Builders of wind, drive and traction converters need two high-current switches cooled in a cabinet bay too shallow for an air heatsink. They want a liquid cold plate delivered with its two IGBT modules fitted, ready for busbars, gate drivers and coolant.

The busbars and drivers suit single-switch modules of 1,700 V and 1,200 A, 140 x 130 mm and 27 mm high. Each has a 3 mm copper base with six 7 mm holes, in two rows 124 mm apart at 57 mm pitch. The bay's frame takes four M6 screws from below on 145 x 240 mm and needs a flat underside. Coolant comes in 8 mm outside-diameter plastic tube, at one end only. Fitters must connect and release it by hand, and the unit must arrive clean inside. The top needs an M6 earth point and M3 threads for cable clips and temperature sensors. A module must be replaceable without opening the coolant circuit. The closed cabinet gives protection from touch and dust.

The maker is a thermal-hardware firm with sawing, turning, milling, presswork, laser cutting, furnace brazing, several welding processes and leak testing. It can buy castings, extrusions, mouldings, seals, fasteners and electronics.

| Item | Target or limit |
|---|---|
| Volume | 500 a year |
| Size as shipped | 380 x 185 x 50 mm at most |
| Mass | 5 kg at most |
| Heat | 1,250 W from each module, together |
| Coolant | inhibited water, 6 L/min, 40 °C at inlet |
| Hottest point under a module | 20 K over inlet at most |
| Pressure drop | 50 kPa at most |
| Pressure | 5 bar working; 10 bar test without leak or lasting bend |
| Flatness under each module | 0.05 mm |
| Factory cost without modules | 250 euros at most |

## Design

**What the heat and the bay demand**

1. **Heat budget.** The two modules give 2,500 W. At 6 L/min, water carries about 415 W for each kelvin, so it warms by 6 K. That leaves 14 K of the 20 K for the water film and the metal, even at the outlet.

2. **Modules in line.** Side by side they need at least 2 x 130 = 260 mm, and the bay gives 185. In line, on a plate 165 x 330 mm, they leave a 45 mm gap that takes five of the nine M3 threads. The front margin is 8 mm. The rear one is 17 mm, which gives the earth lug its own M6 thread.

**Getting 2.5 kW into the water**

3. **Four passes in series.** Each pass runs under both modules, out and back, so both see the same mean water temperature. An even number brings both ports to one end. I compare the options with the same twelve grooves:
   - Two passes halve the speed, and the film coefficient falls to about 0.57 of its value.
   - Six passes raise the speed by half and the length by half. Friction grows about threefold to some 50 kPa, the whole allowance before the fittings are counted.

4. **Three narrow grooves in each pass.** Each groove is 2 x 9.8 mm, with 4.75 mm fins between.
   - Speed is 100,000 mm³/s ÷ 58.8 mm² = 1.7 m/s.
   - One open channel 15.5 mm wide would slow the water to 0.66 m/s and cost about 17 K in the film alone.
   - A round tube pressed into the plate, with the same flow area, would cost about 10 K, plus the joint between tube and plate.
   - The grooves cost 5 to 6 K. They are 4.9 cutter diameters deep, which a long 2 mm end mill still reaches.

5. **Width of the cooled field.** Four passes of 15.5 mm and three lands of 11 mm make 95 mm. The rim weld lies 5.5 mm outside that, and its tool covers another 5.5 mm, to 58.5 mm from the centreline. The module threads begin at 59 mm, so there is no room for a wider field.

**Closing the channel against 10 bar**

6. **Friction stir welding.** At test pressure the water pushes on the cover with about 95 x 304 mm x 1 MPa = 29 kN.
   - A gasketed cover would need rows of screws through a face that must stay flat.
   - Furnace brazing leaves 6061 annealed, at about 55 MPa yield. That is soft for threads that are tightened again at every module change, and hardening the plate again could warp it.
   - Stir welding melts nothing and leaves about 130 MPa of yield in the weld.

7. **Welded lands as well as rim.** A cover 2.2 mm thick, held only at its rim welds, 106 mm apart, would see 0.5 x 1 x (106/2.2)² = 1,160 MPa. Welds along the three lands cut the span to 26.5 mm and the stress to 73 MPa. Over the plenums the span is 31 mm and the stress 99 MPa. The land welds also stop water leaking from pass to pass.

8. **Plate thickness.** A 4 mm floor under the modules, 9.8 mm of groove and 2.2 mm of cover make 16 mm. Body and cover are both aluminium 6061-T6, which conducts well, holds threads and welds to itself. The cover lies flush, so the frame gets its flat underside, with four blind M6 threads on 145 x 240 mm.

**Ports in a 16 mm edge**

9. **G1/8 push-in fittings.** A barb and clamp needs a tool; a push-in fitting doesn't. G1/8 leaves 3.1 mm of wall above and below the thread, where G1/4 would leave 1.4 mm. The hexagon is 15.5 mm over its trimmed corners, so it stays inside the plate's thickness and clear of the frame. An EPDM O-ring of 1.5 mm cord in a 1.2 mm gland seals on the flat end face.

10. **Plenums.** A 7 mm throat opens with its whole bore into a plenum, which fans out to the three grooves. The cover's seam steps back to 19.5 mm from the port face, behind the port's thread.

**Clamping the modules**

11. **Blind M6 threads.** None reaches the coolant, so a module can be changed with the circuit full. The screw is 14 mm long. Less 1.2 mm of washer, 3 mm of base and 0.1 mm of paste, 9.7 mm enters a thread that is full to 10 mm. A 16 mm screw would run into the tap's lead before it clamped.

12. **Conical washers.** At 4 N m a screw pulls about 4 ÷ (0.2 x 0.006) = 3.3 kN. Its 8.5 mm head alone would bear on 18 mm² of copper round the 7 mm hole, at about 180 MPa. A 12.5 mm washer spreads this to about 40 MPa. It springs back by an estimated 0.2 mm, and so follows the paste as it thins.

13. **Paste.** A 0.1 mm layer at 3 W/mK costs about 2.4 K between base and plate.

**What 500 a year and 250 euros allow**

14. **No mould or die of its own.** A cast body would need its own mould, a porosity check and the same milling of its seats. Plate, sheet and catalogue fittings, seals, plugs, washers and screws need no new mould and no porosity check. The modules are bought complete.

**Making**

- Body: saw 18 mm plate with extra length at each end; mill the cover's seat, grooves and plenums.
- Cover: laser cut 3 mm sheet oversize; mill its edge to leave a 0.1 mm gap in the seat.
- Weld the lands first, each from its tip inside a turn and out past the far end of the plate, so the tool's exit hole lands in scrap. Then weld the rim.
- Skim the underside by 0.8 mm. This removes the tool's track and up to 0.6 mm of bow.
- Mill the outline, face the top, then drill and tap. The seats are cut after the weld has done its warping.
- Tap the ports while they are blind and blow them clean, then drill the throats through.

**Assembly**

1. Flush the channel both ways, screw in the fittings with their O-rings, check the flow, test at 10 bar and dry.
2. Push in the dust plugs.
3. Print the paste and set down the modules, labels toward the ports.
4. Lay on the washers, hollow side down, and fit the screws. Tighten crosswise, lightly first, then to 4 N m, and again once the paste has settled.

**Check against the brief**

| Target | Verdict |
|---|---|
| 500 a year | Not shown: there is no mould or die to pay off, but milling and welding hours per plate must be worked out against the shop's capacity |
| 380 x 185 x 50 mm | Met: 345 x 165 x 43 mm with dust plugs |
| 5 kg | Met: about 4 kg |
| 2 x 1,250 W, hottest point 20 K over inlet | To be tested; estimate 11 K mean, 15 K peak |
| 50 kPa at 6 L/min | To be tested; groove friction about 17 kPa, estimate 34 kPa in all |
| 5 bar working, 10 bar test | To be tested on every unit; the cover works out at 99 MPa over its widest span against about 130, and the fittings are rated for 16 bar. The peak at the tips of the land welds, inside the turns, isn't in that sum and must be calculated before release |
| 0.05 mm flatness | To be tested on each plate, unclamped |
| 250 euros | Not costed; sheet cover, stock plate and catalogue parts serve it, but parts, machine time and testing have still to be added up |

**Trade-offs I accept, and one point still open**

- The thermal estimate is for water. With 50% glycol I estimate a mean rise of about 21 K, and about 53 kPa on a cold start at 10 °C. Both miss the limits, so this stays open: either water-glycol comes out of the unit's cooling data, or the grooves and fittings must change.
- The fitting's 6 mm bore is the narrowest point, at 3.5 m/s.
- One M3 thread passes 3.2 mm from a port thread. The two on lands are 4 mm from the coolant.
- Bare aluminium and nickel-plated brass share the water, so the inhibitor must be kept up.
- The common 38 mm high version of the module would make the unit 54 mm high, over the limit.
- The terminals are open and rely on the cabinet. The screws need their second tightening.

design.py (build123d, millimetres) builds the pieces and their assembly, and ends with product, the parts list, where each made piece names the folder of its shop programs. Its other words: bodies: what moves as one, the first standing still; joins: how the copies of a body hold; joints: a tree, each at 0 in the pose drawn; loose: taken away before the rest moves; flexible: thin and springy; stops: copies that meet at the end of a range; order: each copy with the way it comes from, and how far; show: about six seconds of the product at work; part_of: the larger machine; yearly: how many are made in a year; spec: the ratings, loads, sizes and flows of such a product; tools: tool points with their payload.

FILE: design.py
"""Liquid cold plate with two IGBT modules: a milled serpentine under a friction-stir welded cover."""
from build123d import *


# Plate
PLATE_W, PLATE_L, PLATE_T = 165, 330, 16
EDGE_BREAK, CORNER_R = 0.2, 0.5
FRONT_SEAT, MODULE_PITCH = -92, 175  # the margin is narrow at the ports, wider at the rear
SEATS = [FRONT_SEAT, FRONT_SEAT + MODULE_PITCH]
SEAT_FLATNESS, SEAT_RZ = 0.05, 10  # over each seat, unclamped; Rz in microns
MOUNT_ROWS, MOUNT_PITCH = 124, 57  # hole pattern of the 140 x 130 module standard
MOUNTS = [(i * MOUNT_ROWS / 2, j * MOUNT_PITCH) for i in (-1, 1) for j in (-1, 0, 1)]
SCREW_HOLES = sorted((x, seat + y) for seat in SEATS for x, y in MOUNTS)
SCREW_D, SCREW_CORE, SCREW_TAPPED, SCREW_DRILLED = 6, 5, 12.5, 14  # M6, blind: 10 of full thread and the tap's lead
FIXING_HOLES = [(i * 72.5, j * 120) for i in (-1, 1) for j in (-1, 1)]  # M6 in the underside, for the converter's frame
EARTH_HOLE = (-70, 156)  # M6 in the rear margin, for the earth lug alone
MOUTH = 0.4  # a countersink is this much wider than its thread

# Cover and stir welds: the tool's whole shoulder bears on solid metal, clear of grooves and screw holes
SHEET_T, SKIM = 3, 0.8  # the skim takes off the shoulder's track and up to 0.6 of bow
COVER_T = SHEET_T - SKIM
SHOULDER_D = 3 * SHEET_T + 2
LEDGE, LAND_W = SHOULDER_D / 2, SHOULDER_D  # under the cover's rim, and between two passes
COVER_GAP = 0.1

# Coolant circuit: 59 mm2 of groove carries 6 L/min at 1.7 m/s
PASSES, PASS_W, GROOVE_W = 4, 15.5, 2
PASS_PITCH = PASS_W + LAND_W
LANES = [i * (PASS_W - GROOVE_W) / 2 for i in (-1, 0, 1)]  # three grooves side by side in each pass
FLOOR_T = 4  # metal between coolant and modules
FIELD_W, FIELD_L = PASSES * PASS_PITCH - LAND_W, 304
TURN_Y = (FIELD_L - PASS_PITCH - PASS_W) / 2
PASS_X = (FIELD_W - PASS_W) / 2  # the middle of an outer pass
# A lap weld starts on the tip of each land, inside its turn, and runs along it past the far end of the plate
LAND_TIPS = [(-PASS_X + (i + 0.5) * PASS_PITCH, (-1) ** i * TURN_Y) for i in range(PASSES - 1)]

# M3 holes for cable clips and screw-on temperature sensors, purpose and depths
CLIP_D, CLIP_CORE, CLIP_TAPPED, CLIP_DRILLED = 3, 2.5, 7, 9
CLIP_HOLES = [(-22, -160.5), (38, -160.5), (75, 50), (75, 150), (-72, 8), (-65, 10), (-58, 7),
              (-PASS_PITCH, 7), (PASS_PITCH, 7)]  # these two stand on lands, 4 from the coolant

# Ports: ISO 228 G1/8 to ISO 1179-1, with a flat of 15 round each and 8.5 of full thread before the tap's lead
PORT_X, PORT_Z = 47.5, PLATE_T / 2
PORT_D, PORT_LEAD, PORT_MOUTH, PORT_TAPPED = 9.728, 0.907, 9.9, 11
PORT_CORE, PORT_DRILLED, DRILL_ANGLE = 8.8, 13, 118  # tapped while still blind, short of the rim weld
THROAT_D, THROAT_DRILLED = 7, 28  # runs on into the plenum, 1.5 clear of the weld's root

# Each plenum has its round nose on the port's axis, and fans out to the three grooves
PLENUM_R, PLENUM_NOSE, PLENUM_Y = 4.5, -135.5, -126.5
PLENUM = [(PORT_X, PLENUM_Y), (PORT_X, PLENUM_NOSE), (PASS_X - PASS_W / 2 + PLENUM_R, PLENUM_Y)]  # centres of its corners

# The cover's seam keeps one ledge outside grooves and plenums, and steps back behind the ports' threads
SEAM_R = PLENUM_R + LEDGE
SEAM_X, SEAM_Y = FIELD_W / 2 + LEDGE, FIELD_L / 2 + LEDGE
WING_X, WING_Y, WING_END, WING_ROOT = PORT_X + SEAM_R, PLENUM_NOSE - SEAM_R, -120, -108
TONGUE_ROOT, TONGUE_TIP = 24, 12
HALF_SEAM = [(SEAM_X, SEAM_Y), (SEAM_X, WING_ROOT), (WING_X, WING_END), (WING_X, WING_Y), (TONGUE_ROOT, WING_Y), (TONGUE_TIP, -SEAM_Y)]
SEAM = [(-x, y) for x, y in HALF_SEAM] + HALF_SEAM[::-1]

# Push-in fitting for ISO 14743 tube
TUBE_D, TUBE_STOP = 8, 1.8
STUD_L, STUD_BORE = 5.5, 6
HEX_AF, HEX_CORNERS, HEX_L = 14, 15.5, 8
NOSE_D, FITTING_L = 13.8, 11
SEAL_BORE, SEAL_CORD, GLAND_D, GLAND_DEPTH = 9.5, 1.5, 13, 1.2  # O-ring in the shoulder, squeezed 20%
SLEEVE_D, SLEEVE_IN, LIP_D, LIP_L, STROKE, PLAY = 9.6, 4.5, 10.4, 1, 1.2, 0.2
BUTTON_D, BUTTON_T = 11, 1.5  # under the dust cap
HOOD_D, HOOD_H, HOOD_R, HOOD_GAP = 12.6, 4, 1, 0.1  # the blue dust cap
PLUG_L, PLUG_BORE, BEAD_D, BEAD_R = 4.5, 6.6, 8.6, 0.4  # its stem

# IGBT module; heights count from the underside of its baseplate
MODULE_W, MODULE_L, BASE_T, BASE_R, BASE_INSET, SKIRT = 140, 130, 3, 6, 1, 0.8
BASE_W, BASE_L = MODULE_W - 2 * BASE_INSET, MODULE_L - 2 * BASE_INSET
MOUNT_D = 7  # hole of the 140 x 130 module standard, under the screw's head
DECK, VALLEY, RIDGE = 18.5, 21.5, 25.5
NOTCH_W, NOTCH_R = 15.5, 7
RIDGE_X, RIDGE_W = 20, 24
RIB_PITCH, RIB_T, RIB_H, RIB_L, GUTTER_DEPTH = 7, 1.5, 2, 124, 0.5
CREEP_W, CREEP_DEPTH = 1.5, 2  # creepage grooves round the auxiliary terminals
MOAT_W, MOAT_L = 16, 22.5
CREEP_GROOVES = [(-43.5, -36.3, 19, CREEP_W), (-52, 0, CREEP_W, 28)]  # x, y, width, length
CAP_X, CAP_Y, CAP_W, CAP_L, CAP_T, CAP_TAB, CAP_TAB_L, CAP_GAP = 61.5, 28.5, 11, 37.5, 1.5, 0.8, 15, 0.3
PRY_W, PRY_L, PRY_PITCH = 0.8, 4, 29  # slots in the seam of each filling cover
CAPS = [(i * CAP_X, j * CAP_Y, 90 - 90 * i) for i in (-1, 1) for j in (-1, 1)]  # x, y, turn
# Terminals: width, thickness, hole to fold, hole to free end, hole; then their places: x, y, turn
EMITTER_TAB, COLLECTOR_TAB, AUX_TAB = (20, 1.5, 13, 10.5, 9), (20, 1.5, 20, 10.5, 9), (9, 1, 7.5, 6, 4.5)
MAIN_Y = [-17, 44.5]
EMITTERS = [(-RIDGE_X, y, 0) for y in MAIN_Y]  # beside the gate pair, which is within 20 V of them
COLLECTORS = [(RIDGE_X, y, 0) for y in MAIN_Y]
CONTROLS = [(-40, 10, 0), (-40, -12.5, 180)]  # gate and its emitter return
SENSES = [(-45, -50, 180)]  # collector sense
LEG_L, NECK, NECK_L = 8, 0.5, 6
MAIN_NUT, AUX_NUT = (8, 13, 6.8), (4, 7, 3.2)  # ISO 4032 M8 and M4: thread, across flats, height
LABEL_W, LABEL_H, LABEL_T, LABEL_Z = 62, 9.5, 0.1, 12

# Module fixing
PASTE_T = 0.1
HEAD_D, HEAD_H = 8.5, 1.3
SCREW_L, KEY_AF, KEY_DEPTH = 14, 3, 2  # M6 at 4 N m, again once the paste has settled
WASHER_BORE, WASHER_D, WASHER_T = 6.4, 12.5, 1.2  # JIS B 1251 conical washer, pressed flat; it follows the paste as it thins
MODULE_Z = PLATE_T + PASTE_T

UP = (Align.CENTER, Align.CENTER, Align.MIN)
DOWN = (Align.CENTER, Align.CENTER, Align.MAX)


def groove_runs(lane):
    """Start and end of each straight of one groove, from inlet to outlet; half circles join them."""
    runs = []
    for i in range(PASSES):
        way = (-1) ** i
        x = -PASS_X + i * PASS_PITCH + way * lane
        start = PLENUM_Y if i == 0 else -way * TURN_Y
        end = PLENUM_Y if i == PASSES - 1 else way * TURN_Y
        runs.append(((x, start), (x, end)))
    return runs


def seam_outline():
    with BuildSketch() as outline:
        Polygon(*SEAM, align=None)
        fillet(outline.vertices(), SEAM_R)
    return outline.sketch


def plenum_outlines():
    with BuildSketch() as outlines:
        Polygon(*PLENUM[::-1], align=None)
        offset(amount=PLENUM_R)
        mirror(about=Plane.YZ)
    return outlines.sketch


def make_plate_body():
    with BuildPart() as body:
        Box(PLATE_W, PLATE_L, PLATE_T, align=UP)
        fillet(body.edges().filter_by(Axis.Z), CORNER_R)
        chamfer(body.edges().filter_by(Plane.XY), EDGE_BREAK)
        extrude(seam_outline(), amount=COVER_T, mode=Mode.SUBTRACT)  # seat of the cover
        with BuildSketch():  # serpentine grooves between two plenums
            for lane in LANES:
                with BuildLine():
                    straights = [Line(*run) for run in groove_runs(lane)]
                    for before, after in zip(straights, straights[1:]):
                        TangentArc(before @ 1, after @ 0, tangent=before % 1)
                    offset(amount=GROOVE_W / 2)
                make_face()
            add(plenum_outlines())
        extrude(amount=PLATE_T - FLOOR_T, mode=Mode.SUBTRACT)
        with Locations(port(-1), port(1)):
            CounterSinkHole(PORT_D / 2, PORT_MOUTH / 2, PORT_TAPPED, 90)
            Hole(PORT_CORE / 2, PORT_DRILLED)
            with Locations((0, 0, -PORT_DRILLED)):
                CounterSinkHole(THROAT_D / 2, PORT_CORE / 2, THROAT_DRILLED - PORT_DRILLED, DRILL_ANGLE)
        with Locations(*[(x, y, PLATE_T) for x, y in SCREW_HOLES + [EARTH_HOLE]],
                       *[Location((x, y, 0), (180, 0, 0)) for x, y in FIXING_HOLES]):
            CounterSinkHole(SCREW_D / 2, (SCREW_D + MOUTH) / 2, SCREW_TAPPED, 90)
            Hole(SCREW_CORE / 2, SCREW_DRILLED)
        with Locations(*[(x, y, PLATE_T) for x, y in CLIP_HOLES]):
            CounterSinkHole(CLIP_D / 2, (CLIP_D + MOUTH) / 2, CLIP_TAPPED, 90)
            Hole(CLIP_CORE / 2, CLIP_DRILLED)
    return body.part


def make_channel_cover():
    with BuildPart() as cover:
        with BuildSketch():
            add(seam_outline())
            offset(amount=-COVER_GAP)
        extrude(amount=COVER_T)
    return cover.part


def make_fitting_body():
    """The shoulder lies on z = 0. Grip ring and tube seal are inside the bought unit"""
    with BuildPart() as body:
        Cylinder(HEX_CORNERS / 2, HEX_L, align=UP)
        chamfer(body.edges().filter_by(GeomType.CIRCLE), 0.6)
        with BuildSketch():
            RegularPolygon(HEX_AF / 2, 6, major_radius=False, rotation=30)
        extrude(amount=HEX_L, mode=Mode.INTERSECT)
        Cylinder(NOSE_D / 2, FITTING_L, align=UP)
        fillet(body.edges().sort_by(Axis.Z)[-1], 0.5)
        Hole(GLAND_D / 2, GLAND_DEPTH)
        Cylinder(SEAL_BORE / 2, GLAND_DEPTH, align=UP)
        Cylinder(PORT_D / 2, STUD_L, align=DOWN)
        Hole(STUD_BORE / 2)
        with Locations((0, 0, FITTING_L)):
            CounterBoreHole(TUBE_D / 2, (SLEEVE_D + PLAY) / 2, SLEEVE_IN, FITTING_L - TUBE_STOP)
        with Locations((0, 0, FITTING_L - SLEEVE_IN + LIP_L)):  # room for the sleeve's lip
            Cylinder((LIP_D + PLAY) / 2, LIP_L + STROKE + PLAY, align=DOWN, mode=Mode.SUBTRACT)
    return body.part


def make_release_sleeve():
    with BuildPart() as sleeve:
        Cylinder(LIP_D / 2, LIP_L, align=UP)
        Cylinder(SLEEVE_D / 2, SLEEVE_IN + STROKE, align=UP)
        with Locations((0, 0, SLEEVE_IN + STROKE)):
            Cylinder(BUTTON_D / 2, BUTTON_T, align=UP)
        Hole((TUBE_D + PLAY) / 2)
    return sleeve.part


def make_dust_plug():
    """One thick cap that hoods the release button. Its bead grips the sleeve's bore, short of the grip ring."""
    with BuildPart() as plug:
        with Locations((0, 0, HOOD_GAP - STROKE - BUTTON_T)):
            Cylinder(HOOD_D / 2, HOOD_H, align=UP)
        fillet(plug.edges().sort_by(Axis.Z)[-1], HOOD_R)
        Cylinder((BUTTON_D + PLAY) / 2, HOOD_H, align=DOWN, mode=Mode.SUBTRACT)
        Cylinder(TUBE_D / 2, PLUG_L, align=DOWN)
        chamfer(plug.edges().sort_by(Axis.Z)[0], 0.3)
        with Locations((0, 0, 3 * BEAD_R - PLUG_L)):
            Torus(BEAD_D / 2 - BEAD_R, BEAD_R)
        Cylinder(PLUG_BORE / 2, PLUG_L, align=DOWN, mode=Mode.SUBTRACT)
    return plug.part


def make_port_seal():
    with BuildPart() as seal:
        Torus((SEAL_BORE + SEAL_CORD) / 2, SEAL_CORD / 2)
    return seal.part


def footprint(thickness):
    """The module's footprint with its six mounting holes."""
    with BuildPart() as slab:
        with BuildSketch():
            RectangleRounded(BASE_W, BASE_L, BASE_R)
            with Locations(*MOUNTS):
                Circle(MOUNT_D / 2, mode=Mode.SUBTRACT)
        extrude(amount=thickness)
    return slab.part


def make_thermal_paste():
    return footprint(PASTE_T)


def make_module_baseplate():
    return footprint(BASE_T)


def make_module_housing():
    """Substrates, chips, bond wires and gel are sealed inside the bought unit"""
    with BuildPart() as housing:
        with BuildSketch(Plane.XY.offset(BASE_T - SKIRT)):
            Rectangle(MODULE_W, MODULE_L)
            for x, y in MOUNTS:  # a notch round each screw, open to the nearest sides
                out_x, out_y = 2 * x / MOUNT_ROWS, y / MOUNT_PITCH
                with Locations((x + out_x * NOTCH_W / 2, y + out_y * NOTCH_W / 2)):
                    RectangleRounded(2 * NOTCH_W, (1 + abs(out_y)) * NOTCH_W, NOTCH_R, mode=Mode.SUBTRACT)
        extrude(amount=DECK - BASE_T + SKIRT)  # its skirt laps the baseplate's edge
        Box(BASE_W, BASE_L, BASE_T, align=UP, mode=Mode.SUBTRACT)
        with Locations((0, 0, DECK)):
            Box(2 * RIDGE_X, MODULE_L, VALLEY - DECK, align=UP)
            with GridLocations(2 * RIDGE_X, 0, 2, 1):
                Box(RIDGE_W, MODULE_L, RIDGE - DECK, align=UP)
        with Locations((0, 0, VALLEY)):  # creepage ribs between collector and emitter
            Box(RIB_PITCH - RIB_T, RIB_L, GUTTER_DEPTH, align=DOWN, mode=Mode.SUBTRACT)
            with GridLocations(RIB_PITCH, 0, 2, 1):
                Box(RIB_T, RIB_L, RIB_H, align=UP)
        with BuildSketch(Plane.XY.offset(DECK)):
            with Locations(*placed(SENSES)):
                Rectangle(MOAT_W, MOAT_L)
                Rectangle(MOAT_W - 2 * CREEP_W, MOAT_L - 2 * CREEP_W, mode=Mode.SUBTRACT)
            for x, y, width, length in CREEP_GROOVES:
                with Locations((x, y)):
                    Rectangle(width, length)
        extrude(amount=-CREEP_DEPTH, mode=Mode.SUBTRACT)
        with BuildSketch(Plane.XY.offset(DECK)):
            with Locations(*placed(CAPS)):
                add(cap_outline(CAP_GAP))
                with GridLocations(CAP_W + PRY_W, PRY_PITCH, 2, 2):
                    Rectangle(PRY_W, PRY_L)
                with GridLocations(0, CAP_L + PRY_W, 1, 2):
                    Rectangle(PRY_L, PRY_W)
        extrude(amount=-CAP_T, mode=Mode.SUBTRACT)
        for places, z, tab, nut_size in [(COLLECTORS, RIDGE, COLLECTOR_TAB, MAIN_NUT),
                                         (EMITTERS, RIDGE, EMITTER_TAB, MAIN_NUT),
                                         (CONTROLS + SENSES, DECK, AUX_TAB, AUX_NUT)]:
            (width, thickness, fold, *_), (thread, flats, height) = tab, nut_size
            with Locations(*placed(places, z)):  # room for the bolt's tip, and a slot for the leg
                Hole(thread / 2 + 0.5, 2 * thread)
                with Locations((0, thickness / 2 - fold)):
                    Box(width, thickness, LEG_L, align=DOWN, mode=Mode.SUBTRACT)
            with BuildSketch(*placed(places, z)):  # the pocket keeps the nut from turning
                RegularPolygon((flats + PLAY) / 2, 6, major_radius=False)
            extrude(amount=-height, mode=Mode.SUBTRACT)
    return housing.part


def cap_outline(gap=0):
    with BuildSketch() as outline:
        Rectangle(CAP_W + 2 * gap, CAP_L + 2 * gap)
        with Locations((-CAP_TAB, 0)):
            Rectangle(CAP_W + 2 * gap, CAP_TAB_L + 2 * gap)
        with Locations((CAP_W - CAP_TAB, 0)):
            Rectangle(CAP_W - 2 * gap, CAP_TAB_L - 2 * gap, mode=Mode.SUBTRACT)
    return outline.sketch


def make_filling_cover():
    with BuildPart() as cap:
        extrude(cap_outline(), amount=-CAP_T)
    return cap.part


def terminal(width, thickness, fold, end, hole, window=False):
    """A copper tab that rises from the housing and is folded over its nut; the origin is under its hole."""
    with BuildPart() as tab:
        with BuildSketch(Plane.YZ):
            with BuildLine():
                FilletPolyline((thickness - fold, -LEG_L), (thickness - fold, 0), (end, 0), radius=0.1)
                offset(amount=thickness, side=Side.LEFT)
            make_face()
        extrude(amount=width / 2, both=True)
        fillet(tab.edges().filter_by(Axis.Z).group_by(Axis.Y)[-1], 2)
        with Locations((-width / 2, -fold), (width / 2, -fold)):  # narrower at the fold
            Box(2 * NECK, 2 * NECK_L, 2 * LEG_L, mode=Mode.SUBTRACT)
        Hole(hole / 2)
        if window:
            with Locations((0, -fold / 2)):
                Box(hole, fold, 2 * thickness, mode=Mode.SUBTRACT)
    return tab.part


def make_collector_terminal():
    return terminal(*COLLECTOR_TAB)


def make_emitter_terminal():
    return terminal(*EMITTER_TAB)


def make_control_terminal():
    return terminal(*AUX_TAB)


def make_sense_terminal():
    return terminal(*AUX_TAB, window=True)


def make_nut(thread, flats, height):
    with BuildPart() as nut:
        with BuildSketch():
            RegularPolygon(flats / 2, 6, major_radius=False)
        extrude(amount=-height)
        CounterSinkHole(thread / 2, (thread + MOUTH) / 2, counter_sink_angle=90)
    return nut.part


def make_module_label():
    with BuildPart() as label:
        with BuildSketch(Plane.XZ):
            RectangleRounded(LABEL_W, LABEL_H, 1.5)
        extrude(amount=LABEL_T)
    return label.part


def make_spring_washer():
    with BuildPart() as washer:
        Cylinder(WASHER_D / 2, WASHER_T, align=UP)
        Hole(WASHER_BORE / 2)
    return washer.part


def make_module_screw():
    with BuildPart() as screw:
        Cylinder(HEAD_D / 2, HEAD_H, align=UP)
        fillet(screw.edges().sort_by(Axis.Z)[-1], 0.5)
        Cylinder(SCREW_D / 2, SCREW_L, align=DOWN)
        chamfer(screw.edges().sort_by(Axis.Z)[0], 0.6)
        with BuildSketch(Plane.XY.offset(HEAD_H)):
            RegularPolygon(KEY_AF / 2, 6, major_radius=False)
        extrude(amount=-KEY_DEPTH, mode=Mode.SUBTRACT)
    return screw.part


def port(side, out=0):
    """A place on the axis of the left (-1) or right (1) port, with z pointing out of the plate."""
    return Location((side * PORT_X, -PLATE_L / 2 - out, PORT_Z), (90, 0, 0))


def placed(places, z=0):
    return [Location((x, y, z), (0, 0, turn)) for x, y, turn in places]


def on_modules(places=((0, 0, 0),), z=0):
    """The same places on the front and on the rear module."""
    return [Location((0, seat, MODULE_Z)) * place for seat in SEATS for place in placed(places, z)]


PORTS = {"inlet": -1, "outlet": 1}

if __name__ == "__main__":
    def copies(piece, places):
        return [place * piece for place in places]

    def at_ports(out):
        return [port(side, out) for side in PORTS.values()]

    def on_ears(above):
        return [Location((x, y, MODULE_Z + BASE_T + above)) for x, y in SCREW_HOLES]

    assembly = Compound(children=[
        Location() * make_plate_body(),  # Plate body-1
        Location() * make_channel_cover(),  # Channel cover-1
        *copies(make_port_seal(), at_ports(GLAND_DEPTH / 2)),  # Port seal
        *copies(make_fitting_body(), at_ports(0)),  # Fitting body
        *copies(make_release_sleeve(), at_ports(FITTING_L - SLEEVE_IN)),  # Release sleeve
        *copies(make_dust_plug(), at_ports(FITTING_L + STROKE + BUTTON_T)),  # Dust plug
        *copies(make_thermal_paste(), on_modules(z=-PASTE_T)),  # Thermal paste
        *copies(make_module_baseplate(), on_modules()),  # Module baseplate
        *copies(make_module_housing(), on_modules()),  # Module housing
        *copies(make_filling_cover(), on_modules(CAPS, DECK)),  # Filling cover
        *copies(make_collector_terminal(), on_modules(COLLECTORS, RIDGE)),  # Collector terminal
        *copies(make_emitter_terminal(), on_modules(EMITTERS, RIDGE)),  # Emitter terminal
        *copies(make_control_terminal(), on_modules(CONTROLS, DECK)),  # Control terminal
        *copies(make_sense_terminal(), on_modules(SENSES, DECK)),  # Sense terminal
        *copies(make_nut(*MAIN_NUT), on_modules(COLLECTORS + EMITTERS, RIDGE)),  # Main nut
        *copies(make_nut(*AUX_NUT), on_modules(CONTROLS + SENSES, DECK)),  # Auxiliary nut
        *copies(make_module_label(), on_modules([(0, -MODULE_L / 2, 0)], LABEL_Z)),  # Module label
        *copies(make_spring_washer(), on_ears(0)),  # Spring washer
        *copies(make_module_screw(), on_ears(WASHER_T)),  # Module screw
    ])

MODULE = "IGBT module 140 x 130 x 27, single switch, 1700 V 1200 A, 1250 W loss"
FITTING = "push-in fitting G1/8 for 8 mm tube, nickel-plated brass, EPDM seal, 16 bar"
MODULE_PARTS = {"Module baseplate": 1, "Module housing": 1, "Filling cover": 4, "Collector terminal": 2, "Emitter terminal": 2,
                "Control terminal": 2, "Sense terminal": 1, "Main nut": 4, "Auxiliary nut": 3, "Module label": 1}


def names(piece, count, skip=0):
    return [f"{piece}-{skip + n + 1}" for n in range(count)]


def thread(male, d, pitch, length):
    return [{"male": male, "d": d, "pitch": pitch, "from": [0, 0, 0], "to": [0, 0, -length]}]


product = {
    "name": "Liquid cold plate with two IGBT modules",
    "yearly": 500,
    "part_of": "liquid-cooled power converter",
    "pieces": {
        "Plate body": {"folder": "plate_body", "material": "aluminium 6061-T6", "finish": "aluminium"},
        "Channel cover": {"folder": "channel_cover", "material": "aluminium 6061-T6", "finish": "aluminium"},
        "Port seal": {"bought": "ORING 9.5x1.5", "material": "rubber EPDM"},
        "Fitting body": {"bought": FITTING, "material": "brass", "finish": "nickel", "grams": 10,
                         "threads": thread(True, PORT_D, PORT_LEAD, STUD_L)},
        "Release sleeve": {"bought": FITTING, "material": "acetal (POM)", "finish": "#2b8fdc plastic", "grams": 0.5},
        "Dust plug": {"bought": "dust plug for 8 mm push-in fittings", "material": "LDPE", "finish": "#1e9be0 plastic", "grams": 0.3,
                      "flexible": True},  # its 0.7 wall gives under the bead
        "Thermal paste": {"bought": "thermal paste 3 W/mK, printed 0.1 thick", "material": "silicone", "finish": "white plastic", "grams": 4},
        "Module baseplate": {"bought": MODULE, "material": "copper", "finish": "#80704f metal", "grams": 465},
        "Module housing": {"bought": MODULE, "material": "PPS-GF40", "finish": "#2e2f2c plastic", "grams": 400},
        "Filling cover": {"bought": MODULE, "material": "PPS-GF40", "finish": "#2e2f2c plastic", "grams": 1},
        "Collector terminal": {"bought": MODULE, "material": "copper", "finish": "nickel", "grams": 8},
        "Emitter terminal": {"bought": MODULE, "material": "copper", "finish": "nickel", "grams": 9},
        "Control terminal": {"bought": MODULE, "material": "copper", "finish": "nickel", "grams": 1.5},
        "Sense terminal": {"bought": MODULE, "material": "copper", "finish": "nickel", "grams": 1.2},
        "Main nut": {"bought": MODULE, "material": "steel", "finish": "zinc steel", "grams": 5,
                     "threads": thread(False, MAIN_NUT[0], 1.25, MAIN_NUT[2])},
        "Auxiliary nut": {"bought": MODULE, "material": "steel", "finish": "zinc steel", "grams": 0.8,
                          "threads": thread(False, AUX_NUT[0], 0.7, AUX_NUT[2])},
        "Module label": {"bought": MODULE, "material": "PET", "finish": "white plastic", "grams": 0.1},
        "Spring washer": {"bought": "conical spring washer JIS B 1251 1H M6, 6.4 x 12.5 x 1.2, free height 1.55, mechanical zinc, yellow passivated Cr(III)",
                          "material": "spring steel", "finish": "#80704f metal", "grams": 0.9},
        "Module screw": {"bought": "extra-low head socket screw M6x14, small head 8.5 x 1.3, class 10.9, bright zinc, nylon locking patch",
                         "material": "steel", "finish": "#f2f2f2 metal", "grams": 3, "threads": thread(True, SCREW_D, 1, SCREW_L)},
    },
    "bodies": {"plate": ["Plate body-1"],
               **{f"{p} sleeve": [f"Release sleeve-{n}"] for n, p in enumerate(PORTS, 1)},
               **{f"{p} plug": [f"Dust plug-{n}"] for n, p in enumerate(PORTS, 1)}},
    # A lap weld along each of the three lands ties the cover against the pressure; a butt weld round the rim then seals it
    "joins": [["Channel cover-1", "Plate body-1", "stir"]],
    "joints": [
        # The fitting's own grip ring springs the sleeve back
        *[{"name": f"{p} release", "type": "slide", "on": "plate", "moves": f"{p} sleeve", "at": port(side, FITTING_L).position,
           "axis": [0, 1, 0], "range": [0, STROKE]} for p, side in PORTS.items()],
        *[{"name": f"{p} unplug", "type": "slide", "on": f"{p} sleeve", "moves": f"{p} plug", "at": port(side, FITTING_L).position,
           "axis": [0, -1, 0], "range": [0, 25], "loose": True} for p, side in PORTS.items()],
    ],
    "stops": [{"joint": f"{p} release", "at": end, "between": [f"Release sleeve-{n}", f"Fitting body-{n}"]}
              for n, p in enumerate(PORTS, 1) for end in (0, STROKE)],
    "order": [
        {"put": ["Plate body-1"]},
        {"put": ["Channel cover-1"], "from": [0, 0, -1], "travel": 20},
        *[{"group": p, "steps": [{"put": [f"Fitting body-{n}", f"Release sleeve-{n}"]},
                                 {"put": [f"Port seal-{n}"], "from": [0, 1, 0], "travel": 10}]} for n, p in enumerate(PORTS, 1)],
        *[{"put": [f"@{p}"], "from": [0, -1, 0], "travel": 20} for p in PORTS],
        {"put": names("Dust plug", 2), "from": [0, -1, 0], "travel": 20},
        {"put": names("Thermal paste", 2), "from": [0, 0, 1], "travel": 20},
        *[{"put": [copy for piece, count in MODULE_PARTS.items() for copy in names(piece, count, n * count)],
           "from": [0, 0, 1], "travel": 50} for n in range(len(SEATS))],
        {"put": names("Spring washer", len(SCREW_HOLES)), "from": [0, 0, 1], "travel": 50},
        {"put": names("Module screw", len(SCREW_HOLES)), "from": [0, 0, 1], "travel": 50},
    ],
    "show": [{"move": {f"{p} {joint}": to for p in PORTS}, "seconds": seconds}
             for joint, to, seconds in [("unplug", 25, 2), ("release", STROKE, 1), ("release", 0, 1), ("unplug", 0, 2)]],
    "spec": {
        "size": [PLATE_W, 345, 43], "grams": 4000,
        # Blocking volts and currents are a module's; busbars, gate drivers, fuses and guard belong to the converter.
        "volts": 1700, "amps": 1200, "ka": 4.8, "watts_lost": 2500, "cooling": "inhibited water or water-glycol, 6 L/min", "ip": "IP00",
        "flows": [{"of": "water", "bar": 5, "in": port(-1).position, "out": port(1).position, "bore": STUD_BORE}],
        "loads": [{"in": "Plate body-1", "bar": 10}, {"in": "Channel cover-1", "bar": 10}],  # the leak test
        "mates": [["Plate body-1", "G1/8"], ["Plate body-1", "sink 130x140"], ["Module baseplate-1", "module 130x140"],
                  ["Main nut-1", "M8"], ["Auxiliary nut-1", "M4"], ["Plate body-1", "M3"],
                  ["Plate body-1", "M6", [*EARTH_HOLE, PLATE_T], [0, 0, 1]], ["Plate body-1", "M6", [*FIXING_HOLES[0], 0], [0, 0, -1]],
                  ["Fitting body-1", "push-in 8", port(-1, FITTING_L + STROKE + BUTTON_T).position, [0, -1, 0]]],
        "swap": {"pull": [0, 0, 1], "grip": "Module housing-1", "release": "six M6 screws", "live": False, "tools": True},
    },
}
